# Powered lifting assist suit

**Who and why**
- Parcel and food warehouses, where people lift 10 to 25 kg cartons all shift and strain their backs.
- A powered suit worn over work clothes helps the hips straighten the trunk. The wearer still holds the carton.
- The warehouse owns the suits and pays for repairs. Its fitter has hand tools only.

**Performance**
- At each hip: 22 N m peak, 11 N m continuous, 180°/s under load.
- 36 V supply, 200 W of drive power in all.
- Duty: one lift and one lowering, 1.5 s each, every 10 s; 1,000 lifts on a charge.
- No more than 100 N on either thigh.

**Wearing it**
- Mass with battery: 7.2 kg.
- Hips bend 105° forward and 10° back. With the power off, the wearer can still walk.
- Nothing on the arms or below the knee.
- Hips 310 to 350 mm wide; hip to knee 390 to 460 mm, with 20 mm kept clear above the knee.
- Passes a 700 mm gap at its widest fit, standing with legs together.

**Safety and surroundings**
- ISO 13482. A stop within reach of either hand; a torn lead must also stop the drives.
- Dust, sweat, and light rain at the loading dock.

**Service**
- Battery changed without tools.
- Pads come off for washing. The leads outside the suit can be changed alone.

**Volume and cost**
- 200 a year.
- Production cost of €4,000, with tooling written off over 600 suits.

**Our shop**
- A general machine and sheet-metal shop with welding, printing and a sewing room; outside suppliers for castings, forgings, extrusions, mouldings, laminates, springs, electronics and drives.

The designer's answer:

## What one lift loads

Hanging straight, the shortest lever from hip to cuff is 271 mm, so 22 N m press each thigh with 81 N. The harness holds the chest 365 mm above the hip: 22 / 0.365 = 60 N a side. The waist support takes the sum, 141 N a side, or 193 N with the lever swung fully in.

## Getting the torque to thigh and trunk

| Question | Taken | Weighed against it | Why that loses |
|---|---|---|---|
| Path to the thigh | Lever beside the leg | Straps wound in behind the back | 100 mm behind the hip they pull 220 N |
| Motor's place | Above the reducer, with a belt | In line with the reducer | Motor and spring end to end need 39.5 mm where the pod has 27, which makes the suit 25 mm wider; and 50:1 alone asks 0.65 N m of a motor that gives 0.44 |
| Torque measurement | Spring between two encoders | Strain gauges on the lever | Their cable would cross a driven joint |
| Lever length | Free to slide 75 mm | Fixed | The lever's hinge isn't on the wearer's joint, so a fixed lever drags the cuff along the thigh |

## Twenty-two newton metres in a flat pod

A belt stage of 88 to 60 teeth and a 50:1 strain-wave reducer give 73.3:1. The motor gives 0.08 N m/A × 5.5 A = 0.44 N m. With 0.68 assumed for losses, the hip gets 0.44 × 73.3 × 0.68 = 22 N m.

180°/s is 2,200 rpm at the motor, or 230 rad/s. That makes 0.44 × 230 = 101 W a side and 18 V of back-EMF, half the supply.

Heat follows current. Lifting takes 5.5 A. Lowering takes about 2.6 A, since the losses then help. Over 10 s that is √((5.5² + 2.6²) × 1.5 / 10) = 2.4 A, against 2.75 A for 11 N m.

A flat spiral spring, 10 × 0.8 strip, joins motor shaft and small pulley. Peak torque winds it about 85°, and the encoders read that as torque. A cross pin meets half a collar at 90° and protects it. There is no brake, so nothing locks the legs without power.

The reducer's crossed-roller bearing carries the lever. With the lever straight, the thigh lies about 135 mm inboard of it, so 81 N tilt it with 11 N m. With the lever swung 30° in, 133 N at 213 mm make 28 N m. An arm between two posts stops the hip at 15° back and 120° forward. Its buffers meet the posts 27.5 mm from the axis, with 800 N.

## A lever that follows the leg

The lever has three passive axes: a hinge 72 mm below the hip (30° in, 50° out), the slide, and a cuff pivot (20° each way). All must stay stiff fore and aft, where the drive pushes.

At the shortest lever, the thigh's middle lies 199 mm below the hinge and about 159 mm inboard. Swung 30° in, it is only 72 + 199 cos 30° − 159 sin 30° = 165 mm below the hip. The cuff then presses with 22 / 0.165 = 133 N, and the hinge carries 133 × 0.255 = 34 N m. Two bushes 13 mm apart take 2,600 N each, a mean of 36 MPa on 8 × 9 mm; they are rated for 80. The pin is pressed into both ears of its fork, so only the bushes turn on it.

The slide is a bought miniature ball guide under the bar. A stop screw in one of four holes keeps the cuff's lower edge from sinking more than 420, 396, 372 or 348 mm below the hip, so with the lever straight it can't work down on to the knee.

## Frame and fit

Two tubes, 25 × 1.5, join the pods to a plate behind the back. 22 N m stress the plain tube to 22,000 / 614 mm³ = 36 MPa. Three times that at an index hole, 108 MPa, is about half the alloy's yield; the rest is for the twist from the thigh's offset. Fatigue isn't shown: every lift repeats this load, so bending and twist together must be worked out at the holes against the alloy's fatigue strength before release.

With its clamp slack, each tube slides to one of three back lengths and swivels 7°. The pod lies 245 mm ahead of the clamp, so it moves 30 mm sideways. That gives 280 to 395 mm between the hip pads.

## Stopping and wiring

Pods, tubes and backpack are one rigid frame, so motor and encoder cables run inside the tubes and cross no driven joint. The chest unit's lead plugs into a socket on the left tube fitting.

The stop button has two contacts, each carrying pulses from its own processor. If either loop falls silent, its timer opens the supply and blocks both motor bridges. A torn lead does the same. Each bridge also trips at a current worth 25 N m.

## What the main pieces are made from

The cost aim limits moulds to the large shells. One outer-case mould serves both pods. Printing, milling and sheet work need no moulds at 200 to 400 pieces a year.

| Pieces | Material | Process | What it asks of the shape |
|---|---|---|---|
| Outer cases, backpack cover, lid, base | PC-ABS, V0 grade for the base | Injection moulding | 2.5 mm walls, draft |
| Inner cases | PA6-GF30 | Injection moulding | Wells and stop arcs drafted |
| Middle cases, cable hoods, socket holder, hand unit | PA12 | Powder printing | No draft needed |
| Sub-frames, tube clamps and fittings, stop rings, cuff forks and knuckles | 6061-T6 | Milling | Precise seats in few set-ups |
| Hip and thigh links | 7075-T6 | Milling | Hip link's ears reamed in line |
| Main frame, stop arms, thigh plates, yoke bars | 6061-T6 | Laser cutting, drilling; main frame also milled | Flat outlines |
| Side tubes | 6063-T6 | Mandrel bending in T4, then ageing | Radii of 110, 110 and 55 |
| Motor and input shafts | Stainless 303 | Turning, grinding | Bearing seats ground |
| Hinge pins | Stainless 420 | Turning, hardening, grinding | One ground diameter |
| Pulleys | 6061-T6 toothed bar | Turning | Teeth come with the bar |
| Cuff shells | 5052-H32 | Laser cutting, rolling | One blank |
| Waist cores, back rest | ABS sheet | Cutting; cores draped hot | Even thickness |
| Harness | Webbing, cloth, foam | Cutting, sewing | Flat patterns |

Bought: reducers, motor kits, belts, bearings, ball guides, seals, switches, buckles, latches, and a 36 V, 108 Wh battery.

## Building and repairing it

1. Build each pod on its sub-frame: input shaft, reducer and stop ring, motor, pulleys and belt, spring, encoder.
2. Clamp the tubes to the main frame, thread the cables, clamp on the pods, then close the cases.
3. Fit the backpack, then the harness.
4. Screw the finished levers on last. A dowel lets each go on at one angle only.
5. Hook a spring balance to each hanging lever 250 mm below the hip, square to it, and set the trip currents where it reads 100 N, which is 25 N m: for lifting with the drive warm and the lever drawing the balance out, for lowering with the drive cold and the balance drawing the lever back. Each then gives the most torque for its current. Don't read it at rest, where the losses can hold either way. Repeat this after changing a motor, reducer or driver.

For repair, four screws free a waist panel and four more open the pod's inner side, with belt, spring and hip encoder behind it. The lever stays on.

## Against the brief

- **22 N m peak, 11 N m continuous:** to be tested. The losses are assumed, and the reducer supplier must accept the 25 N m trip.
- **180°/s:** to be tested at the end of a charge.
- **36 V, 200 W:** met, two motors of about 100 W.
- **Duty:** to be tested for heat; 2.4 A against 2.75 A.
- **1,000 lifts:** to be tested. Charged to 41 V, the battery holds about 354 J for each. An 85° lift needs 2 × 22 × 1.48 / 0.68 = 96 J at the motor shafts, before electrical losses and lowering.
- **100 N on the thigh:** missed at one end of the hinge. It is 81 N with the lever straight, and 92 N at the trip, but 133 N with the shortest lever swung 30° in. Lever and hinge stop must change together, so that the legs can close and the cuff's middle still stays at least 250 mm below the hip: the trip then gives 25 / 0.25 = 100 N, as its currents are set by torque measured at the hip, not by the assumed losses. Whether the legs do close has to be tried.
- **7.2 kg:** missed. I estimate 8.3 kg, mostly because each lever with its cuff comes to 0.9 kg. Halving both levers would save only 0.9 of the 1.1 kg: will the buyer take 8.3 kg?
- **Hip movement:** met, 120° and 15°.
- **Walking without power:** to be tested; nothing locks, but the drive drags.
- **Arms and lower legs free:** met with the legs straight, as the cuffs are the lowest pieces and end above the knee. Missed on the two shortest settings with a leg swung out 50°: the cuff's edge is pushed to 348 + 96 − 27 = 372 + 96 − 51 = 417 mm below the hip, past a knee at 390 or 413 mm. The slide and outward stop must change, as under thigh length.
- **Hip width:** met, 280 to 395 mm.
- **Thigh length:** met with the legs straight, at least 40 mm above the knee at both ends of the range. Missed with a leg swung out: on the shortest setting the slide's 27 mm run out at about 10°, and the cuff is then pushed down. At the hinge's 50° the leg takes up 159 sin 50° − 72 (1 − cos 50°) = 96 mm, and the cuff reaches the knee. Short thighs need more free slide and a nearer outward stop, worked out together with the thigh force: from 250 mm below the hip to 20 mm above the knee, the cuff's middle has at most 390 − 20 − 50 − 250 = 70 mm, and 30° take that up. Whether so narrow a swing is enough for lifting has to be tried.
- **700 mm gap:** met, 621 mm over the lever screws at the widest fit.
- **ISO 13482 and stop:** to be tested, with the processors' programs, which are still to be written.
- **Dust, sweat and rain:** to be tested; lapped seams and a lip seal on each shaft. The ball guides lie open beside the thighs and are specified in plain steel; they must be ordered in stainless.
- **Service:** met. Two latches free the battery lid, and the chest lead unplugs. All pads are on hook-and-loop; the chest and shoulder pads lie on covers that are sewn on, and glued to these they couldn't come off for washing.
- **€4,000:** not costed. Few moulds, printed small parts, sheet ABS and bought motor kits serve it.

Trade-offs I accept:
- The bushes' 0.6 N m of drag doesn't hold an empty lever near the ends of its hinge; the strapped thigh places it.
- One hip pushing alone would twist the back. After switching on, neither therefore assists until both have passed their upright sensors, and whatever stops one, be it a trip or a broken belt, blocks both. The controller knows a broken belt by a wind-up well past the spring's 90°.
- The spring is balanced when slack, and less so when wound.
- The hinge pins are pressed in, so new bushes need a press or a bench vice. For a fitter with hand tools only, a hand screw press comes with the suits, and a spring balance for setting the trips.

The model below doesn't have the new lever, hinge stops and slide yet, nor the stainless guides. These and the answer on mass hold up its release, and so do the tubes' fatigue calculation, the tests and the costing still open above.

design.py (build123d, millimetres) builds the pieces and their assembly, and ends with product, the parts list, where each made piece names the folder of its shop programs. Its other words: bodies: what moves as one, the first standing still; joins: how the copies of a body hold; joints: a tree, each at 0 in the pose drawn; stops: copies that meet at the end of a range; couples: gears, screws, belts and cables; springs: their two ends; cables: drawn only; order: each copy with the way it comes from, and how far; show: about six seconds of the product at work; stands: false if it is held, hung or bolted down; mounted: what a wall, door or bench holds; limbs: a latch, tab or flap that bends as part of its piece; yearly: how many are made in a year; spec: the ratings, loads, sizes and flows of such a product; drives: what moves each axis; tools: tool points with their payload. Part 1 of 4:

FILE: design.py
"""Powered back-support suit: two series-elastic hip drives on a tube frame, a backpack, thigh levers and a harness."""

from collections import namedtuple
from functools import cache
from math import acos, atan2, copysign, cos, degrees, hypot, pi, radians, sin, sqrt, tan

from build123d import *


# ---------------------------------------------------------------- pose
LEFT, RIGHT = SIDES = (-1, 1)
HIP_HEIGHT = 429  # over the lower cuff's edge
TRUNK_LEAN, WAIST_LEAN, POD_LEAN = 40, 16, 4  # trunk and waist lean forward, the pods back
FLEXION = {LEFT: 69, RIGHT: 29}  # hip angles from the upright stance
HIP_RANGE, HINGE_RANGE, SLIDE = (-15, 120), (-30, 50), (0, 75)
WAIST_SWING, WAIST_OFF_MIDDLE, CUFF_SWING, WIND_UP = 30, 22, 20, 90

# ---------------------------------------------------------------- shop standards
CLEAR = {2.5: 2.9, 3: 3.4, 4: 4.5, 5: 5.5}
PITCH = {2.5: 0.45, 3: 0.5, 4: 0.7, 5: 0.8}
TAP_DRILL = {2.5: 2.05, 3: 2.5, 4: 3.3, 5: 4.2}
WALL, LEAD_IN, MOUTH, BOSS_DRAFT = 2.5, 0.3, 0.5, 0.6
INSERT_D, INSERT_LENGTH, INSERT_BOSS = 4, 6, 7.4  # M3 heat-set insert
RIVET_HOLE, COUNTERSINK = 3.1, 6.72  # for 3 mm rivets and ISO 10642 M3
PCB, WASHER, SMALL_WASHER, CLIP_PLAY = 1.6, 0.8, 0.5, 0.25
PRESS, BEARING_PRESS = 0.02, 0.01  # off the bores for dowels and for bearings
B688, B6800 = (8, 10.6, 16, 5), (10, 12.9, 19, 5)  # bore, inner ring, outside, width

# ---------------------------------------------------------------- hip pod: X across, Y up, Z outward from the sub-frame's face
POD_SPAN = 230  # from the wearer's middle
POD_LOW, POD_HIGH = (6, 56), (88, 62)  # height and radius of the two arcs of the outline
PLATE, RABBET, RABBET_INSET = 5, 1, 3.1
OUTER_FACE, OUTER_DRAFT, OUTER_EDGE = 39, 15, 10
MIDDLE_END, MIDDLE_DRAFT, MIDDLE_LIP, SHELF = -16, 3, 2.5, 1.5
INNER_FACE, INNER_DRAFT, INNER_EDGE = -44, 9, 8
DISH_D, DISH_DEPTH, SHAFT_HOLE = 50, 1, 37
SEAL_D, SEAL_WIDTH = 42, 4  # lip seal 35 x 42 x 4
CASE_SCREWS = [(x * s, y) for x, y in ((32.5, 38), (30, 118)) for s in SIDES]
TOWER_BORE, TOWER_WALL, TOWER_DRAFT = 6.4, 1.5, 1
NOTCH_DRAFT = 4  # of the fitting's notch, along whose ends the mould's halves shut on each other
SCALLOP_D, SCALLOP_REACH, SCALLOP_DEPTH = 20, 2.5, 0.6  # in the sub-frame's ledge, under the outer case's gate stub; at the lower end, where no rain gets in
FRAME_WINDOWS = [((0, 126), 44, 34, 0), ((-41, 95), 30, 24, 90), ((42, 87), 50, 26, 90), ((-43, 8), 26, 13, 90), ((44, 16), 44, 13, 90),
                 ((-36, -19), 22, 10, -56)]  # in the left sub-frame: place, length, width, angle; none lies where a stop ring turned by whole holes would put its dowel
TIE_ANGLES, TIE_R, TIE_Z, TIE_HOLE, TIE_LOOP = (0, 45), 39, -12.5, 4.8, 9  # from the pod's bottom toward its rear
MOTOR_PLUG, MOTOR_PLUG_AT, MOTOR_PEG = (12.4, 24, 5.5), (47, 46), 6

# Strain-wave reducer CSD-17-2UH
RATIO, REDUCER_D, REDUCER_SEAT, REDUCER_PCD, REDUCER_SCREWS = 50, 62, 1.5, 56, 10
REDUCER_FLANGE, REDUCER_FACE, OUTPUT_D, OUTPUT_PCD, OUTPUT_SCREWS, OUTPUT_THREAD, PILOT_D = 18.5, 25, 38, 27, 8, 8, 14
WAVE_Z, WAVE_WIDTH, WAVE_BORE, WAVE_PCD = 5, 6, 15, 21
SEAT_BOSS, SEAT_RELIEF, BEARING_BOSS, BEARING_LIP = (68, -7), (48, -4.5), (22, -14.5), 13.5  # diameter and end
INPUT_BEARINGS, INPUT_FLANGE, INPUT_END = (-13.5, -8.5), 2.5, -26
RING_BORE, RING_GROOVE, RING, GROOVE_WIDTH = 13.3, 16.8, 1, 1.1  # snap ring SB16, which takes the wave generator's thrust
ASSIST_D, ASSIST_BORE, ASSIST_END = 35, 10, 41

# Hip stops: an arm on the assist shaft runs between two posts of a ring on the reducer; 22 N m press a buffer with 800 N
STOP_RING_BORE, STOP_RING_D, STOP_RING, STOP_POST, STOP_REACH = 48.1, 65, 3, 8, (20, 35)
STOP_ARM, STOP_ARM_WIDTH, STOP_ARM_SEAT, STOP_BUFFER = 4.76, 22, PILOT_D + 0.03, 3
# One dowel clocks arm, assist shaft and lever to each other, and another the ring to its sub-frame; in any other position a dowel keeps the faces 4.5 apart
CLOCK_PIN_D, CLOCK_PIN_OUT, HUB_PIN_AT, HUB_PIN_LENGTH, HUB_PIN_HOLE = 3, 4.5, (0, -10), 20, (3.1, 5.5)
RING_PIN_R, RING_PIN_LENGTH, RING_LUG = 36.5, 26, 9
# Home switch: the arm's magnet passes it in the upright stance, and tells which of its 19 turns the hip encoder is on
HOME_R, HOME_D, HOME_PITCH, HOME_LENGTH, HOME_GAP, HOME_NOSE = 39.5, 5, 0.5, 30, 1.5, 5.5

# Belt stage, 2 mm pitch
BELT_PITCH, LARGE_TEETH, SMALL_TEETH, CENTRES = 2, 88, 60, 80.5
BELT_WIDTH, BELT_BACK, PITCH_LINE = 6, 0.76, 0.254
GROOVE_DEPTH, GROOVE_MOUTH, GROOVE_ROOT = 0.75, 1.3, 0.7
PULLEY_TOP, PULLEY_END, PULLEY_WEB, HUB_END, HUB_D = -11, -19, -15.5, -25, 17
WEB_PCD, WEB_HOLE, SET_SCREW_Z, FLAT_DEPTH = 33, 10, -22, 0.5
PULLEY_BEARING, PULLEY_PCD, GUIDE_D, GUIDE, GUIDE_PILOT = -17.5, 26, 43, 1.21, 20
FLANGE_D, FLANGE_BORE, FLANGE_END = 60, 13, -22

# Spiral spring: the motor's peak of 0.44 N m winds it 85 degrees either way, to 770 MPa; its stops meet at 90 degrees and 820 MPa, before the coils touch
STRIP, STRIP_WIDTH, SPRING_TOP, SPRING_PIN_D = 0.8, 10, -23, 5
SPRING_HOOK, SPRING_HEEL, SPRING_BEND, SPRING_EYE = 45, 4.2, 2.92, 250
SPRING_COILS = (9, 12, 15, 18, 21)  # radius of each half turn
# Two dowels in the flange offset the 84 g mm of the slack spring, its pin and the stops; their angles are from the motor's X
BALANCE_PIN_D, BALANCE_PIN_LENGTH, BALANCE_R, BALANCE_ANGLES = 4, 18, 26, (-5, 30)
DOG_D, DOG_LENGTH, DOG_REACH, DOG_Z, COLLAR_ENDS = 3, 14, 9.5, -7.8, (-9.8, -6)  # the stops: a cross pin in the motor shaft, and half a collar on the small pulley

# Motor
STATOR_D, STATOR_BORE, STACK, END_TURNS, ROTOR_D, ROTOR_BORE, ROTOR_Z = 50, 29, (8.5, 16.5), 4, 28, 16, (7, 18)
MOTOR_D, MOTOR_END, MOTOR_FLANGE_D, MOTOR_FLATS, MOTOR_FLANGE, MOTOR_PCD = 59, 24, 74, 56, 3, 66
MOTOR_SPIGOT, MOTOR_SHIFT, MOTOR_BEARINGS, MOTOR_LIP = 44, 1, (-2, 20), 16.5
CAP_TOP, CAP_SPIGOT, CAP_PCD, CAP_THREAD = 26.5, 22, 54.5, 6.5
LEAD_HOLE, LEAD_Z, MOTOR_WAIST = 6, 18.5, (54, 14.5)  # the housing is thinned up to the cap's threads
SHAFT_TOP, SHAFT_END, SHAFT_SLOT = 27.5, -35.5, 0.85

# Encoders
MAGNET_D, MAGNET, MAGNET_SEAT, MAGNET_SUNK = 6, 2.5, 6.1, 1
ENCODER_BOARD, ENCODER_SCREW, ENCODER_PLUG, HOME_PLUG = (-18, -17, 18, 14), 14, (0, -13), (0, 10)
ENCODER_SPACER, HIP_ENCODER_Z = 5, -30
BRACKET_SCREW, BRACKET_POST, BRACKET_ARM, BRACKET_GAP, BRACKET_TIP, BRACKET_SEAT, BRACKET_WELL = (7, 42), (38, 10), 5, (22.4, 30), -4, 15.5, 6.2
BRACKET_PIN, BRACKET_PIN_D, BRACKET_PIN_LENGTH, BRACKET_PIN_DEPTH = 15, 3, 10, 6

# Waist pivot
PIVOT_D, PIVOT_BORE, PIVOT_BUSH_D, PIVOT_BUSH, PIVOT_FLANGE_D, PIVOT_FLANGE, PIVOT_PCD = 12, 6, 14, 7, 44, 4, 30
STOP_PIN_D, STOP_PIN_R, STOP_SLOT, STOP_DEPTH = 4, 16, 4.6, 3.5

# ---------------------------------------------------------------- tube frame: X back, Y across, Z up the trunk
# Fit to the wearer: with the pinch screws slack, each tube slides in its clamp to one of three index holes, for a back of 417, 432 or 447.
# It also swivels 7 degrees either way, as far as these holes allow, and its pod swivels back in the fitting: that sets 280 to 395 between the hip pads.
TUBE_D, TUBE_WALL, TUBE_BORE, TUBE_SOCKET, TUBE_PIN_HOLE, LENGTH_STEP = 25, 1.5, 25.1, 50, 7, 15
TUBE_BACK, TUBE_FRONT, TUBE_SPAN = 207, -38, 113
BLOCK, BLOCK_EDGE, SLIT, PINCH, CROSS_PIN = 30, 12, 1.5, 17, 4
FITTING_TOP, FITTING_EAR, FITTING_REACH, FITTING_EDGE, FOOT = 116, 22, 64, -39, 7
FOOT_SCREWS, FOOT_PINS = [(-47, y) for y in (32, 52, 72)], [(-47, y) for y in (42, 62)]
FITTING_PINCH, FITTING_PIN, FITTING_WAY, SLIT_SAW = (-10, -32), -21, 23.5, (50, 33, -30)
# The hand unit's loom leaves the left fitting by a cross hole and turns in a holder under its foot, so it never enters the pod
HOLDER_SIDES, HOLDER_FACE, HOLDER_DEPTH, HOLDER_WALL, HOLDER_SCREWS, HOLDER_BOSS = (22.3, 47), -12, 26, 2, [(25.6, -34), (43.7, -20)], 6.4
LOOM_HOLE, LOOM_Y, LOOM_Z, LEAD_SOCKET_X = 10, -64, -16.5, 33.5
LEAD_SOCKET_D, LEAD_SOCKET_ENDS, LEAD_PLUG_END = 8, (-12, 9), 27  # M8 connector to IEC 61076-2-104
CLAMP_AT, CLAMP_LENGTH, CLAMP_EAR, CLAMP_STEP, CLAMP_PITCH = 432, 70, 23, (12.3, 24), 25
TUBE_CORNERS = [(TUBE_BACK, TUBE_SPAN, CLAMP_AT + CLAMP_LENGTH / 2 - LENGTH_STEP - 2), (TUBE_BACK, TUBE_SPAN, 325), (137, 191, 208),
                (TUBE_FRONT, POD_SPAN - PLATE - BLOCK / 2, 170), (TUBE_FRONT, POD_SPAN - PLATE - BLOCK / 2, FITTING_TOP - TUBE_SOCKET)]
TUBE_BENDS = (110, 110, 55)

# ---------------------------------------------------------------- backpack: X across, Y up from the lid's seam, Z back from the rim
PACK_BACK, PACK_SEAM = 220, 377
PACK_TOP, PACK_WAIST, PACK_FOOT = (91, 138), 96, (87, -141)  # half widths and heights
PACK_CORNER, PACK_DRAFT, PACK_EDGE, SEAM_GAP = 24, 8, 10, 0.3
COVER_ROOF, LID_ROOF, LID_CROWN = (78, 81), ((-78, 73), (-160, 33)), 150
BASE_DEPTH, BASE_DRAFT, BASE_EDGE = PACK_BACK - TUBE_BACK + BLOCK / 2, 5, 5
TONGUE, TONGUE_INSET, TONGUE_PLAY, LID_KEY, GATE_RELIEF = 2, 1.45, 0.2, 12, (16, 0.4)
LAP, LAP_WALL, LAP_PLAY, BULKHEAD_AT, BULKHEAD_TOP, LEAD_NOTCH = 9, 2, 0.3, -5.4, 5, (5, -2.6)  # the cover's closed end under the lid, and the base's wall behind it
ROOT_R = WALL / 2  # inside corners of the cover's end and of the base's cross wall
WINDOW_SIZE, WINDOW_AT, WINDOW, WINDOW_LEDGE = (122, 102, 32), -22, 1, 4
PACK_TOWERS, PACK_TOWER_TOP, PACK_TOWER_BORE = [(x * s, y) for x, y in ((66, 14), (61, 112)) for s in SIDES], 48, 7.5
BASE_SCREWS = [(x * s, y) for x, y in ((30, -17), (76, 29)) for s in SIDES]
LATCH_AT, LATCH_WIDTH, LATCH_PIVOT, LATCH_RIVETS, LEDGE, LEDGE_RAMP, LATCH_SWING = -79, 27, (42, 4.5), (20, 32), 3, (1.2, 0.7), 60
MAIN_SWITCH_AT, SWITCH_HOLE = (47, 55), 16.5
HOOD_SIZE, HOOD_WALL, HOOD_SCREW, SPOUT_AT, SPOUT_D, SPOUT_HOLE = (32, 32), 2, (9, 26), 13, 18, 18.5
MAIN_FRAME, FRAME_BAR, FRAME_RAIL, FRAME_LEGS = 6.35, (22, 104), 14, ((30, -26), (87, -41))  # the legs' middles and ends
STRAP_RAIL, STRAP_WAY, STRAP_RECESS, CLAMP_WINDOW = (48, 82), 27, 1.8, (18, 34, 67)  # where the top rail widens for the shoulder straps, and their way behind it
BATTERY_SIZE, BATTERY_AT, BATTERY_POSTS = (124, 78, 56), -70, [(-35, -52), (35, -52)]
GUIDE_FIN, GUIDE_FIN_AT, GUIDE_PLAY, GUIDE_FUNNEL = (8, 2, 40), (42, 22), 0.2, (7, 3)  # fins that guide the battery 10 before it meets the blades
BATTERY_PAD, PAD_SQUEEZED = (60, 40, 4), 2.7
SOCKET_SIZE, SOCKET_SCREW, SOCKET_FOOT, SOCKET_GAP, BLADE_SIZE, BLADE_PITCH = (28, 12, 22), 19, 3.5, 1, (0.8, 8, 16), 9
BOARD_BOSS, BOARD_BOSS_D, BOARD_PILOT, BOARD_INSET = 7, 6, 2.3, 4.5
CONTROLLER_SIZE, CONTROLLER_AT = (104, 64), (0, 96)
DRIVER_SIZE, DRIVER_AT = (54, 64), (29, 29)
CONTROLLER_PLUGS = {"battery": (-32, -25), "switch": (-18, -25), "power": {LEFT: (18, -25), RIGHT: (32, -25)}, "hand": (-30, 27),
                    "control": {s: (s * 33, 6) for s in SIDES}, "hip": {s: (s * 46, 9) for s in SIDES}, "motor": {s: (s * 46, -9) for s in SIDES}}
DRIVER_PLUGS = {"power": (-11, -25), "control": (0, 27), "motor": (3, -25)}

# ---------------------------------------------------------------- thigh lever: X across, Y up the thigh, Z outward
HUB_R, LINK, ARM_WIDTH, ARM_WINDOW, HUB_PILOT = 20, 8, 30, (-37, 24, 12), 3
HINGE_AT, FORK_WIDTH, FORK_START, FORK_GAP, FORK_ROOT, FORK_RELIEF = 72, 40, 57, 24.2, 8.5, 3.5
HINGE_PIN_D, HINGE_BUSH_D, HINGE_BUSH, KNUCKLE_R, LUG_R = 8, 10, 10, 8, 10.5
EAR_BORE, PIN_TIP_D = HINGE_PIN_D - PRESS, 7.8  # each pin is pressed into both ears of its fork, and only the bushes turn on it
BAR_WIDTH, BAR_JOG = 22, (78, 40)
RAIL_SCREW_AT, RAIL_PITCH, RAIL_WEB, RAIL_SIZE = 149, 30, 6, (18, 128, 7)  # MGW9 rail, tapped from below
CARRIAGE_SIZE, CARRIAGE_LIFT, CARRIAGE_HOLES, CARRIAGE_THREAD = (30, 50.7, 12), 2.9, (23, 24), 3.5  # MGW9H carriage
CARRIAGE_AT, SLIDE_STOP_AT, SLIDE_STOP_D, END_WALL = 168, 29, 4, (5, 11)  # two screws in the plate meet buffers on the link's end walls, so nothing strikes the carriage
# Fit to the thigh: the lower stop screw goes in one of four holes, and the cuff's lower edge then sinks no farther than 420, 396, 372 or 348 below the hip axis.
# For the three shorter thighs the carriage and the upper screw move one step down the plate too, which leaves 75, 51 or 27 of free travel
THIGH_STEP, THIGH_SETTINGS = CARRIAGE_HOLES[1], 4
THIGH_PLATE, THIGH_PLATE_WIDTH, THIGH_PLATE_ENDS, CUFF_AT = 3.42, 56, (61, -150), 130
CUFF_FORK, CUFF_FORK_ROOT, CUFF_EAR, CUFF_FORK_SCREW, CUFF_FORK_THREAD = 14, 4, 10, (32, 12.6), 6
KNUCKLE, KNUCKLE_PLATE, KNUCKLE_PLATE_SIZE, KNUCKLE_HOLES = 16, 5, (34, 60), (24, 48)
CUFF_HEIGHT, CUFF_SEAT, CUFF_R, CUFF_WRAP, CUFF_TIP, CUFF_PAD = 100, 24, 66, 112, 26, 8
# The shell is rolled aluminium, screwed straight on to the knuckle: 81 N on one wing stress it to 85 MPa and open it 3 mm. The pad stands past its edges
CUFF_SHELL, CUFF_SHELL_HEIGHT, CUFF_VENT, CUFF_VENTS = 2.28, 90, 28, (98, 135)  # the holes lie under the strap, that far round from the middle
CUFF_RIVETS, STRAP_RIVETS, KEY_ACCESS = 49, 12, 9

# ---------------------------------------------------------------- waist support and harness
WEBBING, WIDE_WEB, MID_WEB, NARROW_WEB = 1.5, 50, 38, 25
BUCKLE_BAR, BUCKLE_TAIL = 2.5, 140  # the loop round a buckle's bar, and the free end that is pulled or let out
TAPE, PAD_TAPE = 1.2, (40, 20)  # hook-and-loop: the pads come off to be washed, and the back straps are set to length
WAIST_CORE, WAIST_PAD, WAIST_EDGES, WAIST_BAND, WAIST_CUT = 2, 10, (-48, 131), 70, -40
WAIST_SIDE = POD_SPAN + INNER_FACE - 1 - PIVOT_FLANGE - WAIST_CORE / 2
WAIST_BACK, WAIST_R, WAIST_GAP = 126, 100, 60
WAIST_FRONT, WAIST_FRONT_BEND, WAIST_TIP, BELLY = -80, 40, 60, -145
WAIST_VENT, WAIST_VENT_PITCH = 28, (36, 42)
LOWER_STRAP_AT, LOWER_STRAP_START, LOOP_SPAN, LOOP_HEIGHT = -2, 52, (46, 84), 58  # height, then degrees round the hip
BACK_REST, BACK_REST_SIZE, BACK_REST_AT, CUSHION = 3, (156, 250), 15, 12
REST_VENT, REST_VENTS, REST_TAPES = (70, 24), ((16, 50), (48, 50), (16, -62), (46, -62)), ((35, 120), (35, -14))
STRAP_BACK = TUBE_BACK - BLOCK / 2 - MAIN_FRAME - WEBBING / 2
CHEST_AT, CHEST_FRONT, YOKE_HEIGHT, PAD = 365, -72, 58, 6
CHEST_CORNERS = [(STRAP_BACK, 97, 6), (112, 165, 50), (0, 165, 70), (CHEST_FRONT, 105, 40)]
SHOULDER_SPAN, SHOULDER_PAD_WIDTH, SLIDER_AT = 70, 56, 0.3
YOKE_BAR, YOKE_BAR_PITCH = 3.04, 40  # two bars clamp the yoke to the main frame where its wings leave, and take their 60 N each
SHOULDER_CORNERS = [(STRAP_BACK, PACK_SEAM + STRAP_RAIL[1]), (STRAP_BACK, 540, 30), (100, 642, 80), (5, 648, 70),
                    (CHEST_FRONT - 2 * WEBBING, 550, 120), (CHEST_FRONT - 2 * WEBBING, CHEST_AT - NARROW_WEB / 2)]
REST_SCREWS = [(x * s, y) for x, y in ((40, 97), (FRAME_LEGS[0][0], 4)) for s in SIDES]

# Hand unit: X across, Y up, Z away from the strap
HAND_AT, HAND_SIZE, HAND_SPLIT, HAND_WALL, HAND_SCREW = 425, (40, 80, 20), 7, 2, (12, 31)
KEY_BOARD, LAMP_AT, KEY_PLUG, STOP_PLUG, GROMMET_HOLE = (33, 71), (0, 30), (0, -27), (-9, 31), 6
HAND_HEAD, KEY_GUARD = (37, 68, 33), (16, 2, 4)  # two ribs keep a carton off the keys
STOP_HEAD, STOP_BODY, STOP_GUARD = (29, 20), 20, (17.5, 2.5, 15, 120)  # the stop button is struck toward the chest; a collar under it turns a carton's edge away
HAND_MOUNTS, HAND_MOUNT_HOLE = [(0, -22), (0, 60)], 3.2  # two screws through the shoulder strap, whose pad lies behind the whole unit
KEYS, KEY_D, KEY_TONGUE, KEY_SWITCH, KEY_GAP, KEY_SWING = (-11, 4, 19), 10, 14, 4.3, 0.3, 2

# ---------------------------------------------------------------- sizes that follow
MIDDLE_INSET = (RABBET - PLATE - MIDDLE_END) * tan(radians(MIDDLE_DRAFT))
LIP_INSET, LEAD_SOCKET_HOLE = MIDDLE_INSET + WALL + 0.1, LEAD_SOCKET_D + 0.3
TUBE_IN_POD = TRUNK_LEAN + POD_LEAN
POD_END = POD_LOW[0] - POD_LOW[1]
SCALLOP_AT = (0, POD_END + SCALLOP_REACH - SCALLOP_D / 2)
FLOOR = WALL - BASE_DEPTH
BATTERY_Z, INPUT_SHOULDER = FLOOR + PAD_SQUEEZED, INPUT_BEARINGS[1] + B688[3]
HIP_MIDDLE, HIP_SWING = sum(HIP_RANGE) / 2, (HIP_RANGE[1] - HIP_RANGE[0]) / 2
STOPS_TURN = HIP_MIDDLE - TUBE_IN_POD  # of reducer and stop ring in the pod, to the middle of the arm's swing
SEAT_688, SEAT_6800 = (B688[2] - BEARING_PRESS) / 2, (B6800[2] - BEARING_PRESS) / 2
BASE_UP = (Align.CENTER, Align.CENTER, Align.MIN)
TOP_DOWN = (Align.CENTER, Align.CENTER, Align.MAX)


def polar(radius, angle):
    return radius * cos(radians(angle)), radius * sin(radians(angle))


def ring(pcd, count, start=0, at=(0, 0)):
    """The places of a bolt circle."""
    return [(at[0] + x, at[1] + y) for x, y in (polar(pcd / 2, start + k * 360 / count) for k in range(count))]


def corners_of(width, height, at=(0, 0)):
    return [(at[0] + i * width / 2, at[1] + j * height / 2) for j in SIDES for i in SIDES]


def level(z, down=False):
    return Plane((0, 0, z), x_dir=(1, 0, 0), z_dir=(0, 0, -1 if down else 1))


def rounded(points):
    """A polygon through (x, y) or (x, y, corner radius)."""
    with BuildSketch() as shape:
        with BuildLine():
            Polyline([p[:2] for p in points], close=True)
        make_face()
        for x, y, radius in (p for p in points if len(p) > 2):
            fillet(shape.vertices().sort_by_distance((x, y, 0))[0], radius)
    return shape.sketch


def chamfered(profile):
    """A turned profile (radius, z) or (radius, z, chamfer), with its chamfers drawn."""
    points = []
    for before, here, after in zip(profile[-1:] + profile, profile, profile[1:] + profile[:1]):
        corner = Vector(*here[:2])
        cuts = [corner + (Vector(*p[:2]) - corner).normalized() * here[2] for p in (before, after)] if len(here) > 2 else [corner]
        points += [(p.X, p.Y) for p in cuts]
    return points


def turned(profile):
    with BuildPart() as blank:
        with BuildSketch(Plane.XZ):
            add(rounded(chamfered(profile)))
        revolve(axis=Axis.Z)
    return blank.part


def sleeve(bore, outside, start, end):
    return turned([(bore / 2, start), (outside / 2, start), (outside / 2, end), (bore / 2, end)])


def pegs(places, d, start, end, draft=0):
    """Round pegs from one height to another, d across at the start and growing by the draft: bosses, or holes to subtract."""
    far = d / 2 + abs(end - start) * tan(radians(draft))
    peg = turned([(0, start), (d / 2, start), (far, end), (0, end)])
    return [Pos(x, y) * peg for x, y in places]


def tapped(places, size, face, depth):
    """Blind threads under a face, with the tap drill's run-out."""
    hole = turned([(0, face), (size / 2, face), (size / 2, face - depth), (TAP_DRILL[size] / 2, face - depth),
                   (TAP_DRILL[size] / 2, face - depth - 3 * PITCH[size]), (0, face - depth - 3 * PITCH[size] - 0.3 * TAP_DRILL[size])])
    return [Pos(x, y) * hole for x, y in places]


# ================================================================ bands: sheet, webbing and pads that are cut flat and bent
Leg = namedtuple("Leg", "start way at length turn radius")
Band = namedtuple("Band", "flat legs thick")


def route(corners, offset=0):
    """Straights and bends through corners (x, y, radius), moved to their left by offset."""
    points = [Vector(*c[:2]) for c in corners]
    ways = [(b - a).normalized() for a, b in zip(points, points[1:])]
    turns = [0, *(degrees(atan2(a.cross(b).Z, a.dot(b))) for a, b in zip(ways, ways[1:])), 0]
    setbacks = [c[2] * tan(radians(abs(t) / 2)) if t else 0 for c, t in zip(corners, turns)]
    legs, at = [], 0
    for k, way in enumerate(ways):
        left = Vector(-way.Y, way.X)
        start, length = points[k] + way * setbacks[k] + left * offset, (points[k + 1] - points[k]).length - setbacks[k] - setbacks[k + 1]
        legs.append(Leg(start, way, at, length, 0, 0))
        at += length
        if turn := turns[k + 1]:
            radius = corners[k + 1][2] - offset * turn / abs(turn)
            legs.append(Leg(start + way * length, way, at, radians(abs(turn)) * radius, turn, radius))
            at += legs[-1].length
    return legs


def doubled(corners, offset, bar):
    """A route that turns round a bar at its end, to the left if that radius is positive, and runs back beside itself."""
    out = route(corners, offset)
    end = face_of(out[-1], along(out[-1]))
    turn = Leg(end.origin, end.x_dir, along(out[-1]), pi * abs(bar), copysign(180, bar), abs(bar))
    return [*out, turn, *(leg._replace(at=leg.at + along(turn)) for leg in route(corners[::-1], -offset - 2 * bar))]


def along(leg, share=1.0):
    """The place on the flat blank, that share of the way through a leg."""
    return leg.at + share * leg.length


def face_of(leg, at):
    """The blank's own plane where it passes at: X along the band, Y across it, Z to its right."""
    if leg.turn:
        pivot = Axis(leg.start + Vector(-leg.way.Y, leg.way.X) * (leg.radius * leg.turn / abs(leg.turn)), (0, 0, 1))
        angle = leg.turn * (at - leg.at) / leg.length
        place, way = pivot.position + (leg.start - pivot.position).rotate(Axis.Z, angle), leg.way.rotate(Axis.Z, angle)
    else:
        place, way = leg.start + leg.way * (at - leg.at), leg.way
    return Plane(place, x_dir=way, z_dir=(way.Y, -way.X, 0))


def strip(start, end, width, middle=0, corner=0):
    points = [(start, middle - width / 2), (end, middle - width / 2), (end, middle + width / 2), (start, middle + width / 2)]
    return rounded([(*p, corner) for p in points] if corner else points)


def punched(flat, places, d):
    with BuildSketch() as blank:
        add(flat)
        with Locations(*places):
            Circle(d / 2, mode=Mode.SUBTRACT)
    return blank.sketch


def bent(band):
    """The blank laid along its route: extruded on the straights, revolved in the bends."""
    box = band.flat.bounding_box()
    with BuildPart() as piece:
        for leg in band.legs:
            start, end = max(leg.at, box.min.X), min(along(leg), box.max.X)
            if end - start < 0.01:
                continue
            share, plane = band.flat & strip(start, end, 1000), face_of(leg, start)
            if leg.turn:
                span = share.bounding_box()
                with BuildSketch(Plane(plane.origin, x_dir=-plane.z_dir, z_dir=plane.x_dir)):
                    with Locations((0, span.center().Y)):
                        Rectangle(band.thick, span.size.Y)
                hand = leg.turn / abs(leg.turn)
                revolve(axis=Axis(plane.origin - plane.z_dir * (hand * leg.radius), (0, 0, hand)), revolution_arc=degrees((end - start) / leg.radius))
                for hole in (wire.edges()[0] for wire in share.face().inner_wires()):
                    with Locations(face_of(leg, hole.arc_center.X).location * Pos(0, hole.arc_center.Y)):
                        Cylinder(leg.radius * sin(hole.radius / leg.radius), 4 * band.thick, mode=Mode.SUBTRACT)  # the bend shortens a hole to its chord
            else:
                with BuildSketch(plane):
                    with Locations((-start, 0)):
                        add(share)
                extrude(amount=band.thick / 2, both=True)
    return piece.part


# ================================================================ hip pod: cases
def egg(low, high, inset=0):
    """Two arcs (height, radius) joined by their tangents."""
    (y0, r0), (y1, r1) = (low[0], low[1] - inset), (high[0], high[1] - inset)
    lean = (r1 - r0) / (y1 - y0)
    a, b = (r0 * sqrt(1 - lean**2), y0 - r0 * lean), (r1 * sqrt(1 - lean**2), y1 - r1 * lean)
    with BuildSketch() as shape:
        with BuildLine():
            Line(a, b)
            ThreePointArc(b, (0, y1 + r1), (-b[0], b[1]))
            Line((-b[0], b[1]), (-a[0], a[1]))
            ThreePointArc((-a[0], a[1]), (0, y0 - r0), a)
        make_face()
    return shape.sketch


def pod_outline(inset=0):
    return egg(POD_LOW, POD_HIGH, inset)


def cup(outline, rim, face, draft, edge=0):
    """A drafted solid from its rim to its face, with that face's edge rounded."""
    with BuildPart() as form:
        with BuildSketch(level(rim, down=face < rim)):
            add(outline.mirror(Plane.XZ) if face < rim else outline)
        extrude(amount=abs(face - rim), taper=draft)
        if edge:
            fillet(form.edges().filter_by_position(Axis.Z, face - 0.01, face + 0.01), edge)
    return form.part


def outer_form(wall=0):
    return cup(pod_outline(wall), -RABBET, OUTER_FACE - wall, OUTER_DRAFT, OUTER_EDGE - wall)


def middle_form(wall=0):
    return cup(pod_outline(wall), RABBET - PLATE, MIDDLE_END, MIDDLE_DRAFT)


def inner_form(wall=0):
    return cup(pod_outline(MIDDLE_INSET + wall), MIDDLE_END, INNER_FACE + wall, INNER_DRAFT, INNER_EDGE - wall)


def fitting_place(side):
    """The pod fitting in its pod: origin at the tube's mouth, on the sub-frame's inner face."""
    return Rot(0, 0, -side * TUBE_IN_POD) * Pos(-side * TUBE_FRONT, FITTING_TOP, -PLATE)


def fitting_notch(side):
    """The room in the middle and inner cases for the fitting, and on the left for the socket's holder; drawn as in a left pod."""
    with BuildPart() as notch:
        for reach, depth in [(FITTING_EAR, BLOCK), (FITTING_REACH, FOOT)] + [(HOLDER_SIDES[1], HOLDER_DEPTH)] * (side == LEFT):
            gap, edge = LEAD_IN + (RABBET + depth) * tan(radians(NOTCH_DRAFT)), FITTING_EDGE + 1.5
            apex = (TUBE_FRONT + reach + gap - edge * cos(radians(TUBE_IN_POD))) / sin(radians(TUBE_IN_POD))
            outline = rounded([(edge, -50), (edge, apex), (-75, apex + (edge + 75) / tan(radians(TUBE_IN_POD))), (-75, -50)])
            add(cup(outline, RABBET - PLATE, -PLATE - depth - LEAD_IN, NOTCH_DRAFT))
    return notch.part


def make_outer_case():
    roof = OUTER_FACE - WALL
    with BuildPart() as case:
        add(outer_form())
        add(outer_form(WALL), mode=Mode.SUBTRACT)
        add(pegs(CASE_SCREWS, INSERT_BOSS, 0, roof + 1, BOSS_DRAFT))
        add(pegs([(0, 0)], SEAL_D + 4, roof - SEAL_WIDTH, roof + 1, 1))
        add(pegs(CASE_SCREWS, INSERT_D, 0, INSERT_LENGTH + 1) + pegs(CASE_SCREWS, INSERT_D, INSERT_LENGTH + 1, roof, -0.5), mode=Mode.SUBTRACT)
        add(turned([(0, 0), (SEAL_D / 2 + 0.4, 0), (SEAL_D / 2 + 0.4, roof - SEAL_WIDTH), (SEAL_D / 2, roof - SEAL_WIDTH + 1), (SEAL_D / 2, roof),
                    (SHAFT_HOLE / 2, roof), (SHAFT_HOLE / 2, OUTER_FACE - DISH_DEPTH), (DISH_D / 2 - DISH_DEPTH, OUTER_FACE - DISH_DEPTH),
                    (DISH_D / 2, OUTER_FACE), (0, OUTER_FACE)]), mode=Mode.SUBTRACT)
    return case.part


def lip_form(wall=0):
    """Inside the lip that laps into the inner case."""
    return cup(pod_outline(LIP_INSET + wall), MIDDLE_END + SHELF, MIDDLE_END - MIDDLE_LIP, INNER_DRAFT)


def make_middle_case(side):
    with BuildPart() as case:
        add(middle_form())
        add(middle_form(WALL), mode=Mode.SUBTRACT)
        shelf = cup(pod_outline(WALL / 2), MIDDLE_END + SHELF, MIDDLE_END, 0) + cup(pod_outline(LIP_INSET), MIDDLE_END, MIDDLE_END - MIDDLE_LIP, INNER_DRAFT)
        add(shelf - lip_form(1))
        add(fitting_notch(side), mode=Mode.SUBTRACT)
        if side == RIGHT:
            mirror(about=Plane.YZ, mode=Mode.REPLACE)
    return case.part


def case_towers(wall):
    """The wells that the case screws sit in, grown by a wall."""
    return pegs(CASE_SCREWS, TOWER_BORE + 2 * wall, -PLATE - WALL * (1 - wall / TOWER_WALL), INNER_FACE, TOWER_DRAFT)


def stop_pockets(wall):
    """Two blind arcs for the waist pivot's stop pins, grown by a wall."""
    swing = WAIST_SWING - degrees((STOP_SLOT - STOP_PIN_D) / 2 / STOP_PIN_R)
    with BuildPart() as pockets:
        with BuildSketch(level(INNER_FACE)):
            for s in SIDES:
                with BuildLine(mode=Mode.PRIVATE):
                    path = CenterArc((0, 0), STOP_PIN_R, s * 90 - swing, 2 * swing)
                SlotArc(path, STOP_SLOT + 2 * wall)
        extrude(amount=STOP_DEPTH + wall, dir=(0, 0, 1), taper=BOSS_DRAFT)
    return list(pockets.part.solids())


def make_inner_case(side):
    floor = INNER_FACE + WALL
    with BuildPart() as case:
        add(inner_form())
        add(inner_form(WALL), mode=Mode.SUBTRACT)
        add(case_towers(TOWER_WALL) + stop_pockets(TOWER_WALL))
        add(pegs([(0, 0)], PIVOT_BUSH_D + 5, INNER_FACE + PIVOT_BUSH, floor, 1))
        add(case_towers(0) + pegs(CASE_SCREWS, CLEAR[3], -PLATE - WALL, -PLATE), mode=Mode.SUBTRACT)
        add(pegs([(0, 0)], PIVOT_BUSH_D, INNER_FACE, INNER_FACE + PIVOT_BUSH) + stop_pockets(0), mode=Mode.SUBTRACT)
        add(fitting_notch(side), mode=Mode.SUBTRACT)
        if side == RIGHT:
            mirror(about=Plane.YZ, mode=Mode.REPLACE)
    return case.part


# ================================================================ hip pod: drive
REDUCER_HOLES = ring(REDUCER_PCD, REDUCER_SCREWS)
MOTOR_HOLES = ring(MOTOR_PCD, 4, 45)
MOTOR_THREADS = [(x, y + CENTRES) for x, y in MOTOR_HOLES]
BRACKET_HOLES = [(s * BRACKET_SCREW[0], BRACKET_SCREW[1]) for s in SIDES]
BRACKET_PINS = [(s * BRACKET_PIN, BRACKET_SCREW[1]) for s in SIDES]
# In the left sub-frame; the right one is its mirror image, and fits only the right fitting
REDUCER_THREADS, RING_PIN_HOLE = ring(REDUCER_PCD, REDUCER_SCREWS, -STOPS_TURN), polar(RING_PIN_R, 90 - STOPS_TURN)
HOME_AT, PEG_HOLE = polar(HOME_R, 90 + TUBE_IN_POD), (MOTOR_PLUG_AT[0], MOTOR_PLUG_AT[1] + MOTOR_PEG)
TIE_HOLES = [polar(TIE_R, angle - 90) for angle in TIE_ANGLES]

WAVE_HOLES, CAP_HOLES, WEB_HOLES = ring(WAVE_PCD, 4, 45), ring(CAP_PCD, 4, 45), ring(WEB_PCD, 6, 30)
HUB_HOLES = ring(OUTPUT_PCD, OUTPUT_SCREWS, 22.5)
FLANGE_HOLES, GUIDE_HOLES = ring(PULLEY_PCD, 3, 90), ring(PULLEY_PCD, 3, 30)
ENCODER_HOLES = [(s * ENCODER_SCREW, 0) for s in SIDES]
CAP_THREADS = [(0, s * ENCODER_SCREW) for s in SIDES]
PIVOT_HOLES, STOP_PINS = ring(PIVOT_PCD, 4, 45), [(0, s * STOP_PIN_R) for s in SIDES]


def sub_frame_windows():
    """The motor's slot, which lets it tension the belt, and the windows for cables and lightness."""
    with BuildSketch() as windows:
        with Locations((0, CENTRES)):
            SlotCenterToCenter(2 * MOTOR_SHIFT, MOTOR_SPIGOT + 0.1, rotation=90)
        for at, length, width, angle in FRAME_WINDOWS:
            with Locations(at):
                SlotOverall(length, width, rotation=angle)
    return windows.sketch


def make_sub_frame(side):
    low, bore, end = INPUT_BEARINGS[0], SEAT_688, BEARING_BOSS[1]
    with BuildPart() as frame:
        with BuildSketch(level(RABBET - PLATE)):
            add(pod_outline())
        extrude(amount=PLATE - 2 * RABBET)
        with BuildSketch(level(-PLATE)):
            add(pod_outline(RABBET_INSET))
        extrude(amount=PLATE)
        add(pegs([SCALLOP_AT], SCALLOP_D, -RABBET - SCALLOP_DEPTH, 0), mode=Mode.SUBTRACT)
        add(pegs([(0, 0)], *SEAT_BOSS, -PLATE))
        add(pegs([(0, 0)], *SEAT_RELIEF, SEAT_BOSS[1]), mode=Mode.SUBTRACT)
        add(pegs([(0, 0)], *BEARING_BOSS, SEAT_RELIEF[1]))
        add(turned([(0, end), (BEARING_LIP / 2, end), (BEARING_LIP / 2, low), (bore, low), (bore, -REDUCER_SEAT - LEAD_IN), (bore + LEAD_IN, -REDUCER_SEAT),
                    (REDUCER_D / 2, -REDUCER_SEAT), (REDUCER_D / 2, -LEAD_IN), (REDUCER_D / 2 + LEAD_IN, 0), (0, 0)]), mode=Mode.SUBTRACT)
        add(pegs([(0, 0)], RING_GROOVE, INPUT_SHOULDER, INPUT_SHOULDER + GROOVE_WIDTH), mode=Mode.SUBTRACT)
        with BuildSketch():
            add(sub_frame_windows())
        extrude(amount=-PLATE, mode=Mode.SUBTRACT)
        for places, d in ((REDUCER_THREADS + MOTOR_THREADS + BRACKET_HOLES, 3), ([*FOOT_SCREWS, PEG_HOLE], CLEAR[5]), (FOOT_PINS, CROSS_PIN + PRESS),
                          ([*CASE_SCREWS, RING_PIN_HOLE], CLEAR[3]), (TIE_HOLES, TIE_HOLE), (BRACKET_PINS, BRACKET_PIN_D - PRESS), ([HOME_AT], HOME_D)):
            with Locations(*places):
                Hole(d / 2)
        if side == RIGHT:
            mirror(about=Plane.YZ, mode=Mode.REPLACE)
    return frame.part


def in_fitting(point):
    """A place on the left sub-frame, in the fitting's own coordinates."""
    place = (fitting_place(LEFT).inverse() * Pos(*point)).position
    return place.X, place.Y


def slant(x):
    """Where the fitting's slanted end lies, that far from the tube's axis."""
    corner = in_fitting((FITTING_EDGE, 0))
    return corner[1] + (x - corner[0]) * tan(radians(TUBE_IN_POD))


def fitting_outline(reach):
    """The fitting's plan out to reach from the tube's axis; its slanted end opens the cable way into the pod."""
    return rounded([(-BLOCK / 2, 0), (-BLOCK / 2, slant(-BLOCK / 2), 1.5), (reach, slant(reach)), (reach, 0)])


LOOM_EXIT = Plane((FITTING_EAR, LOOM_Y, LOOM_Z), z_dir=(1, 0, 0))
SOCKET_FACE = Plane((LEAD_SOCKET_X, HOLDER_FACE, LOOM_Z), x_dir=(0, 0, 1), z_dir=(0, 1, 0))


def make_pod_fitting(side):
    saw_d, saw_x, saw_end = SLIT_SAW
    with BuildPart() as fitting:
        extrude(fitting_outline(FITTING_EAR), BLOCK, dir=(0, 0, -1))
        extrude(fitting_outline(FITTING_REACH), FOOT, dir=(0, 0, -1))
        with BuildSketch(Plane.XZ):
            add(rounded([(-BLOCK / 2, 0, BLOCK_EDGE), (-BLOCK / 2, -BLOCK, BLOCK_EDGE), (FITTING_REACH, -BLOCK), (FITTING_REACH, 0)]))
        extrude(amount=FITTING_TOP, mode=Mode.INTERSECT)
        with Locations(Plane((0, 0, -BLOCK / 2), z_dir=(0, 1, 0))):
            add(turned([(0, 0), (TUBE_BORE / 2 + MOUTH, 0), (TUBE_BORE / 2, -MOUTH), (TUBE_BORE / 2, -TUBE_SOCKET), (FITTING_WAY / 2, -TUBE_SOCKET),
                        (FITTING_WAY / 2, -FITTING_TOP), (0, -FITTING_TOP)]), mode=Mode.SUBTRACT)
        with BuildSketch(level(-BLOCK / 2)):
            with Locations((saw_x, 0)):
                SlotCenterToCenter(-2 * saw_end, saw_d, rotation=90)
        extrude(amount=SLIT / 2, both=True, mode=Mode.SUBTRACT)
        pinch = [(PINCH, y) for y in FITTING_PINCH]
        add(pegs(pinch, CLEAR[4], -BLOCK / 2, 0) + pegs(pinch, 4, -BLOCK, -BLOCK / 2), mode=Mode.SUBTRACT)
        for places, d in (([in_fitting(p) for p in FOOT_SCREWS], 5), ([(0, FITTING_PIN), *map(in_fitting, FOOT_PINS)], CROSS_PIN - PRESS)):
            with Locations(*places):
                Hole(d / 2)
        if side == RIGHT:
            mirror(about=Plane.YZ, mode=Mode.REPLACE)
        else:
            with Locations(LOOM_EXIT):
                Cylinder(LOOM_HOLE / 2, FITTING_EAR - FITTING_WAY / 4, align=TOP_DOWN, mode=Mode.SUBTRACT)
            with Locations(*HOLDER_SCREWS):
                Hole(3 / 2)
    return fitting.part


def make_socket_holder():
    """A trough that the left fitting's foot shuts; its spigot lines the cross hole, so the loom touches no metal edge."""
    (near, far), wall, spigot = HOLDER_SIDES, HOLDER_WALL, LOOM_HOLE / 2 - 0.15
    with BuildPart() as holder:
        with BuildSketch(level(-FOOT)) as plan:
            add(rounded([(near, HOLDER_FACE), (near, slant(near)), (far, slant(far)), (far, HOLDER_FACE, 3)]))
        extrude(amount=HOLDER_DEPTH - FOOT, dir=(0, 0, -1))
        with BuildSketch(level(-FOOT)):
            add(plan.sketch_local)
            offset(amount=-wall, kind=Kind.INTERSECTION)
        extrude(amount=HOLDER_DEPTH - FOOT - wall, dir=(0, 0, -1), mode=Mode.SUBTRACT)
        add(pegs(HOLDER_SCREWS, HOLDER_BOSS, -FOOT, -HOLDER_DEPTH))
        add(pegs(HOLDER_SCREWS, CLEAR[3], -FOOT, -HOLDER_DEPTH), mode=Mode.SUBTRACT)
        with Locations(LOOM_EXIT.offset(near + wall - FITTING_EAR)):
            Cylinder(spigot, near + wall - FITTING_WAY / 2, align=TOP_DOWN)
            Cylinder(spigot - 1.5, FITTING_EAR, align=TOP_DOWN, mode=Mode.SUBTRACT)
        with Locations(SOCKET_FACE):
            Hole(LEAD_SOCKET_HOLE / 2, wall)
    return holder.part


INPUT_SHAFT = [(0, INPUT_END + MAGNET_SUNK), (MAGNET_SEAT / 2, INPUT_END + MAGNET_SUNK), (MAGNET_SEAT / 2, INPUT_END), (B688[0] / 2, INPUT_END, LEAD_IN),
               (B688[0] / 2, INPUT_SHOULDER), (5.2, INPUT_SHOULDER), (5.2, WAVE_Z - INPUT_FLANGE), (14, WAVE_Z - INPUT_FLANGE, LEAD_IN),
               (14, WAVE_Z, LEAD_IN), (WAVE_BORE / 2 - 0.01, WAVE_Z), (WAVE_BORE / 2 - 0.01, WAVE_Z + 3, LEAD_IN), (0, WAVE_Z + 3)]
SHAFT_FLAT = 5  # length of the set screw's flat


def make_input_shaft():
    with BuildPart() as shaft:
        add(turned(INPUT_SHAFT))
        with Locations(*WAVE_HOLES):
            Hole(CLEAR[3] / 2)
        with Locations((B688[0] / 2, 0, SET_SCREW_Z)):
            Box(2 * FLAT_DEPTH, B688[0], SHAFT_FLAT, mode=Mode.SUBTRACT)
    return shaft.part


def pulley_radius(teeth):
    return teeth * BELT_PITCH / (2 * pi) - PITCH_LINE


def toothed(teeth):
    """The section of a timing pulley for a 2GT belt."""
    tip = pulley_radius(teeth)
    flank = [(tip - GROOVE_DEPTH, GROOVE_ROOT), (tip, GROOVE_MOUTH)]
    groove = [(radius, side * degrees(width / 2 / radius)) for side in SIDES for radius, width in flank[::side]]
    return rounded([polar(radius, angle + k * 360 / teeth) for k in range(teeth) for radius, angle in groove])


LARGE_PULLEY = [(B688[0] / 2 + 0.01, HUB_END, LEAD_IN), (HUB_D / 2, HUB_END, LEAD_IN), (HUB_D / 2, PULLEY_END), (pulley_radius(LARGE_TEETH) + 0.1, PULLEY_END),
                (pulley_radius(LARGE_TEETH) + 0.1, PULLEY_TOP), (24, PULLEY_TOP, LEAD_IN), (24, PULLEY_WEB), (B688[0] / 2 + 0.01, PULLEY_WEB, LEAD_IN)]
SMALL_PULLEY = [(SEAT_688, PULLEY_END, LEAD_IN), (pulley_radius(SMALL_TEETH) + 0.1, PULLEY_END), (pulley_radius(SMALL_TEETH) + 0.1, PULLEY_TOP),
                (GUIDE_PILOT / 2 - 0.15, PULLEY_TOP), (GUIDE_PILOT / 2 - 0.15, COLLAR_ENDS[1], LEAD_IN), (BEARING_LIP / 2, COLLAR_ENDS[1]),
                (BEARING_LIP / 2, PULLEY_BEARING + B688[3]), (SEAT_688, PULLEY_BEARING + B688[3])]
SPRING_FLANGE = [(FLANGE_BORE / 2, FLANGE_END), (FLANGE_D / 2, FLANGE_END, LEAD_IN), (FLANGE_D / 2, PULLEY_END, LEAD_IN), (B688[2] / 2 - 0.03, PULLEY_END),
                 (B688[2] / 2 - 0.03, PULLEY_BEARING, LEAD_IN), (FLANGE_BORE / 2, PULLEY_BEARING)]
CLIP_3, CLIP_6, CLIP_10 = (3.2, 7, 0.6), (6, 12, 0.7), (10, 20, 1.2)  # DIN 6799: groove, outside, thickness
SPRING_GROOVES = SPRING_TOP - STRIP_WIDTH - CLIP_PLAY  # the top of both clips that keep the spring on
PIN_COLLAR, PIN_SUNK = (6.5, 0.8), 0.2  # the collar lies on the spring's side, and the pin ends under the face that guides the belt

SPRING_PIN = [(0, SHAFT_END), (SPRING_PIN_D / 2 - 0.05, SHAFT_END, 0.5), (SPRING_PIN_D / 2 - 0.05, FLANGE_END - PIN_COLLAR[1]), (PIN_COLLAR[0] / 2, FLANGE_END - PIN_COLLAR[1]),
              (PIN_COLLAR[0] / 2, FLANGE_END), (SPRING_PIN_D / 2 + 0.025, FLANGE_END), (SPRING_PIN_D / 2 + 0.025, PULLEY_END - PIN_SUNK, 0.2), (0, PULLEY_END - PIN_SUNK)]


def make_large_pulley():
    with BuildPart() as pulley:
        add(turned(LARGE_PULLEY))
        extrude(toothed(LARGE_TEETH), -HUB_END, both=True, mode=Mode.INTERSECT)
        with Locations(*WEB_HOLES):
            Hole(WEB_HOLE / 2)
        with Locations(Plane((HUB_D / 2, 0, SET_SCREW_Z), z_dir=(1, 0, 0))):
            Hole(3 / 2, HUB_D / 2)
    return pulley.part


def make_small_pulley():
    with BuildPart() as pulley:
        add(turned(SMALL_PULLEY))
        extrude(toothed(SMALL_TEETH), -HUB_END, both=True, mode=Mode.INTERSECT)
        with Locations(*FLANGE_HOLES, *GUIDE_HOLES):
            Hole(3 / 2)
        with Locations((0, -DOG_D / 2, COLLAR_ENDS[0])):  # the dog swings through this half of the collar
            Box(GUIDE_PILOT, GUIDE_PILOT, GUIDE_PILOT, align=(Align.CENTER, Align.MIN, Align.MIN), mode=Mode.SUBTRACT)
    return pulley.part


def belt_guide_blank():
    with BuildSketch() as blank:
        Circle(GUIDE_D / 2)
        Circle(GUIDE_PILOT / 2, mode=Mode.SUBTRACT)
    return punched(blank.sketch, GUIDE_HOLES, CLEAR[3])


def make_belt_guide():
    with BuildPart() as guide:
        extrude(belt_guide_blank(), GUIDE)
    return guide.part


HEEL_ANGLE = degrees(atan2(SPRING_BEND, SPRING_HEEL))
SPRING_BENDS = [(90 + HEEL_ANGLE, SPRING_BEND), *((180, r) for r in SPRING_COILS), (-SPRING_EYE, SPRING_BEND)]
SPRING_PIN_AT = polar(2 * (sum(SPRING_COILS[::2]) - sum(SPRING_COILS[1::2])) - hypot(SPRING_HEEL, SPRING_BEND), HEEL_ANGLE + 180)
BALANCE_PINS = [polar(BALANCE_R, angle) for angle in BALANCE_ANGLES]
HOOK_TIP, HOOK_WAY = Vector(-SPRING_HEEL, SPRING_BEND) + polar(SPRING_BEND, -90 - SPRING_HOOK), Vector(*polar(1, -SPRING_HOOK))


def make_spiral_spring():
    """Its straight lies in the shaft's slot, between a hook and the heel that keep it from sliding out."""
    with BuildPart() as spring:
        with BuildLine() as path:
            JernArc(HOOK_TIP, HOOK_WAY, SPRING_BEND, SPRING_HOOK)
            leg = Line((-SPRING_HEEL, 0), (SPRING_HEEL, 0))
            for angle, radius in SPRING_BENDS:
                leg = JernArc(leg @ 1, leg % 1, radius, angle)
        with BuildSketch(Plane(HOOK_TIP, x_dir=(0, 0, 1), z_dir=HOOK_WAY)):
            Rectangle(STRIP_WIDTH, STRIP)
        sweep(path=path.wire())
    return spring.part


def make_spring_flange():
    with BuildPart() as flange:
        add(turned(SPRING_FLANGE))
        for places, d in (([SPRING_PIN_AT], SPRING_PIN_D), (BALANCE_PINS, BALANCE_PIN_D - PRESS)):
            with Locations(*places):
                Hole(d / 2)
        with Locations(*(Pos(x, y, FLANGE_END) * Rot(180, 0, 0) for x, y in FLANGE_HOLES)):
            CounterSinkHole(CLEAR[3] / 2, COUNTERSINK / 2, counter_sink_angle=90)
    return flange.part


def make_spring_pin():
    with BuildPart() as pin:
        add(turned(SPRING_PIN))
        add(clip_groove(CLIP_3, SPRING_GROOVES - CLIP_3[2] - 0.05), mode=Mode.SUBTRACT)
    return pin.part


MOTOR_HOUSING = [(MOTOR_LIP / 2, MOTOR_BEARINGS[0] - 1), (MOTOR_SPIGOT / 2, MOTOR_BEARINGS[0] - 1, 0.5), (MOTOR_SPIGOT / 2, 0), (MOTOR_FLANGE_D / 2, 0, LEAD_IN),
                 (MOTOR_FLANGE_D / 2, MOTOR_FLANGE, LEAD_IN), (MOTOR_D / 2, MOTOR_FLANGE), (MOTOR_D / 2, MOTOR_END), (STATOR_D / 2, MOTOR_END, LEAD_IN),
                 (STATOR_D / 2, STACK[0]), (STATOR_D / 2 - 1, STACK[0]), (STATOR_D / 2 - 1, MOTOR_FLANGE), (SEAT_6800, MOTOR_FLANGE, LEAD_IN),
                 (SEAT_6800, MOTOR_BEARINGS[0]), (MOTOR_LIP / 2, MOTOR_BEARINGS[0])]
MOTOR_CAP = [(SEAT_6800, MOTOR_BEARINGS[1], LEAD_IN), (11.5, MOTOR_BEARINGS[1]), (11.5, CAP_SPIGOT), (STATOR_D / 2 - 0.02, CAP_SPIGOT, LEAD_IN),
             (STATOR_D / 2 - 0.02, MOTOR_END), (MOTOR_D / 2 + 0.5, MOTOR_END), (MOTOR_D / 2 + 0.5, CAP_TOP, LEAD_IN), (MOTOR_LIP / 2, CAP_TOP),
             (MOTOR_LIP / 2, MOTOR_BEARINGS[1] + B6800[3]), (SEAT_6800, MOTOR_BEARINGS[1] + B6800[3])]
MOTOR_SHAFT = [(0, SHAFT_END), (B688[0] / 2, SHAFT_END, LEAD_IN), (B688[0] / 2, PULLEY_BEARING + B688[3]), (B6800[0] / 2, PULLEY_BEARING + B688[3], LEAD_IN),
               (B6800[0] / 2, MOTOR_FLANGE), (6.25, MOTOR_FLANGE), (6.25, ROTOR_Z[0] - 2), (9, ROTOR_Z[0] - 2), (9, ROTOR_Z[0]), (ROTOR_BORE / 2 - 0.02, ROTOR_Z[0]),
               (ROTOR_BORE / 2 - 0.02, ROTOR_Z[1] + 0.5, LEAD_IN), (6.25, ROTOR_Z[1] + 0.5), (6.25, MOTOR_BEARINGS[1] - 0.1), (B6800[0] / 2, MOTOR_BEARINGS[1] - 0.1),
               (B6800[0] / 2, SHAFT_TOP, LEAD_IN), (MAGNET_SEAT / 2, SHAFT_TOP), (MAGNET_SEAT / 2, SHAFT_TOP - MAGNET_SUNK), (0, SHAFT_TOP - MAGNET_SUNK)]
ARM_TOP = REDUCER_FACE + STOP_ARM
ASSIST_SHAFT = [(ASSIST_BORE / 2, REDUCER_FACE - 2), (PILOT_D / 2 - 0.01, REDUCER_FACE - 2, LEAD_IN), (PILOT_D / 2 - 0.01, ARM_TOP), (ASSIST_D / 2, ARM_TOP, LEAD_IN),
                (ASSIST_D / 2, ASSIST_END, MOUTH), (PILOT_D / 2 - 0.02, ASSIST_END), (PILOT_D / 2 - 0.02, ASSIST_END + HUB_PILOT - 0.5, LEAD_IN), (ASSIST_BORE / 2, ASSIST_END + HUB_PILOT - 0.5)]
PIVOT_FACE = INNER_FACE - 1  # past the bush's flange
PIVOT_GROOVE = INNER_FACE + PIVOT_BUSH + CLIP_PLAY
WAIST_PIVOT = [(PIVOT_BORE / 2, PIVOT_FACE - PIVOT_FLANGE), (PIVOT_FLANGE_D / 2, PIVOT_FACE - PIVOT_FLANGE, LEAD_IN), (PIVOT_FLANGE_D / 2, PIVOT_FACE, LEAD_IN),
               (PIVOT_D / 2 - 0.1, PIVOT_FACE), (PIVOT_D / 2 - 0.1, PIVOT_GROOVE + 3, 0.5), (PIVOT_BORE / 2, PIVOT_GROOVE + 3)]


def clip_groove(clip, start):
    return turned([(clip[0] / 2, start), (clip[0], start), (clip[0], start + clip[2] + 0.05), (clip[0] / 2, start + clip[2] + 0.05)])


def motor_slots():
    with BuildSketch() as slots:
        with Locations(*MOTOR_HOLES):
            SlotCenterToCenter(2 * MOTOR_SHIFT, CLEAR[3], rotation=90)
    return slots.sketch


def make_motor_housing():
    with BuildPart() as housing:
        add(turned(MOTOR_HOUSING))
        add(sleeve(MOTOR_WAIST[0], MOTOR_FLANGE_D, MOTOR_FLANGE, MOTOR_WAIST[1]), mode=Mode.SUBTRACT)
        with BuildSketch():
            Circle(MOTOR_FLANGE_D)
            Rectangle(MOTOR_FLATS, MOTOR_FLATS, mode=Mode.SUBTRACT)
            add(motor_slots())
        extrude(amount=MOTOR_FLANGE, mode=Mode.SUBTRACT)
        add(tapped(CAP_HOLES, 2.5, MOTOR_END, CAP_THREAD), mode=Mode.SUBTRACT)
        with Locations(Plane((MOTOR_D / 2, 0, LEAD_Z), z_dir=(1, 0, 0))):
            Hole(LEAD_HOLE / 2, 10)
    return housing.part
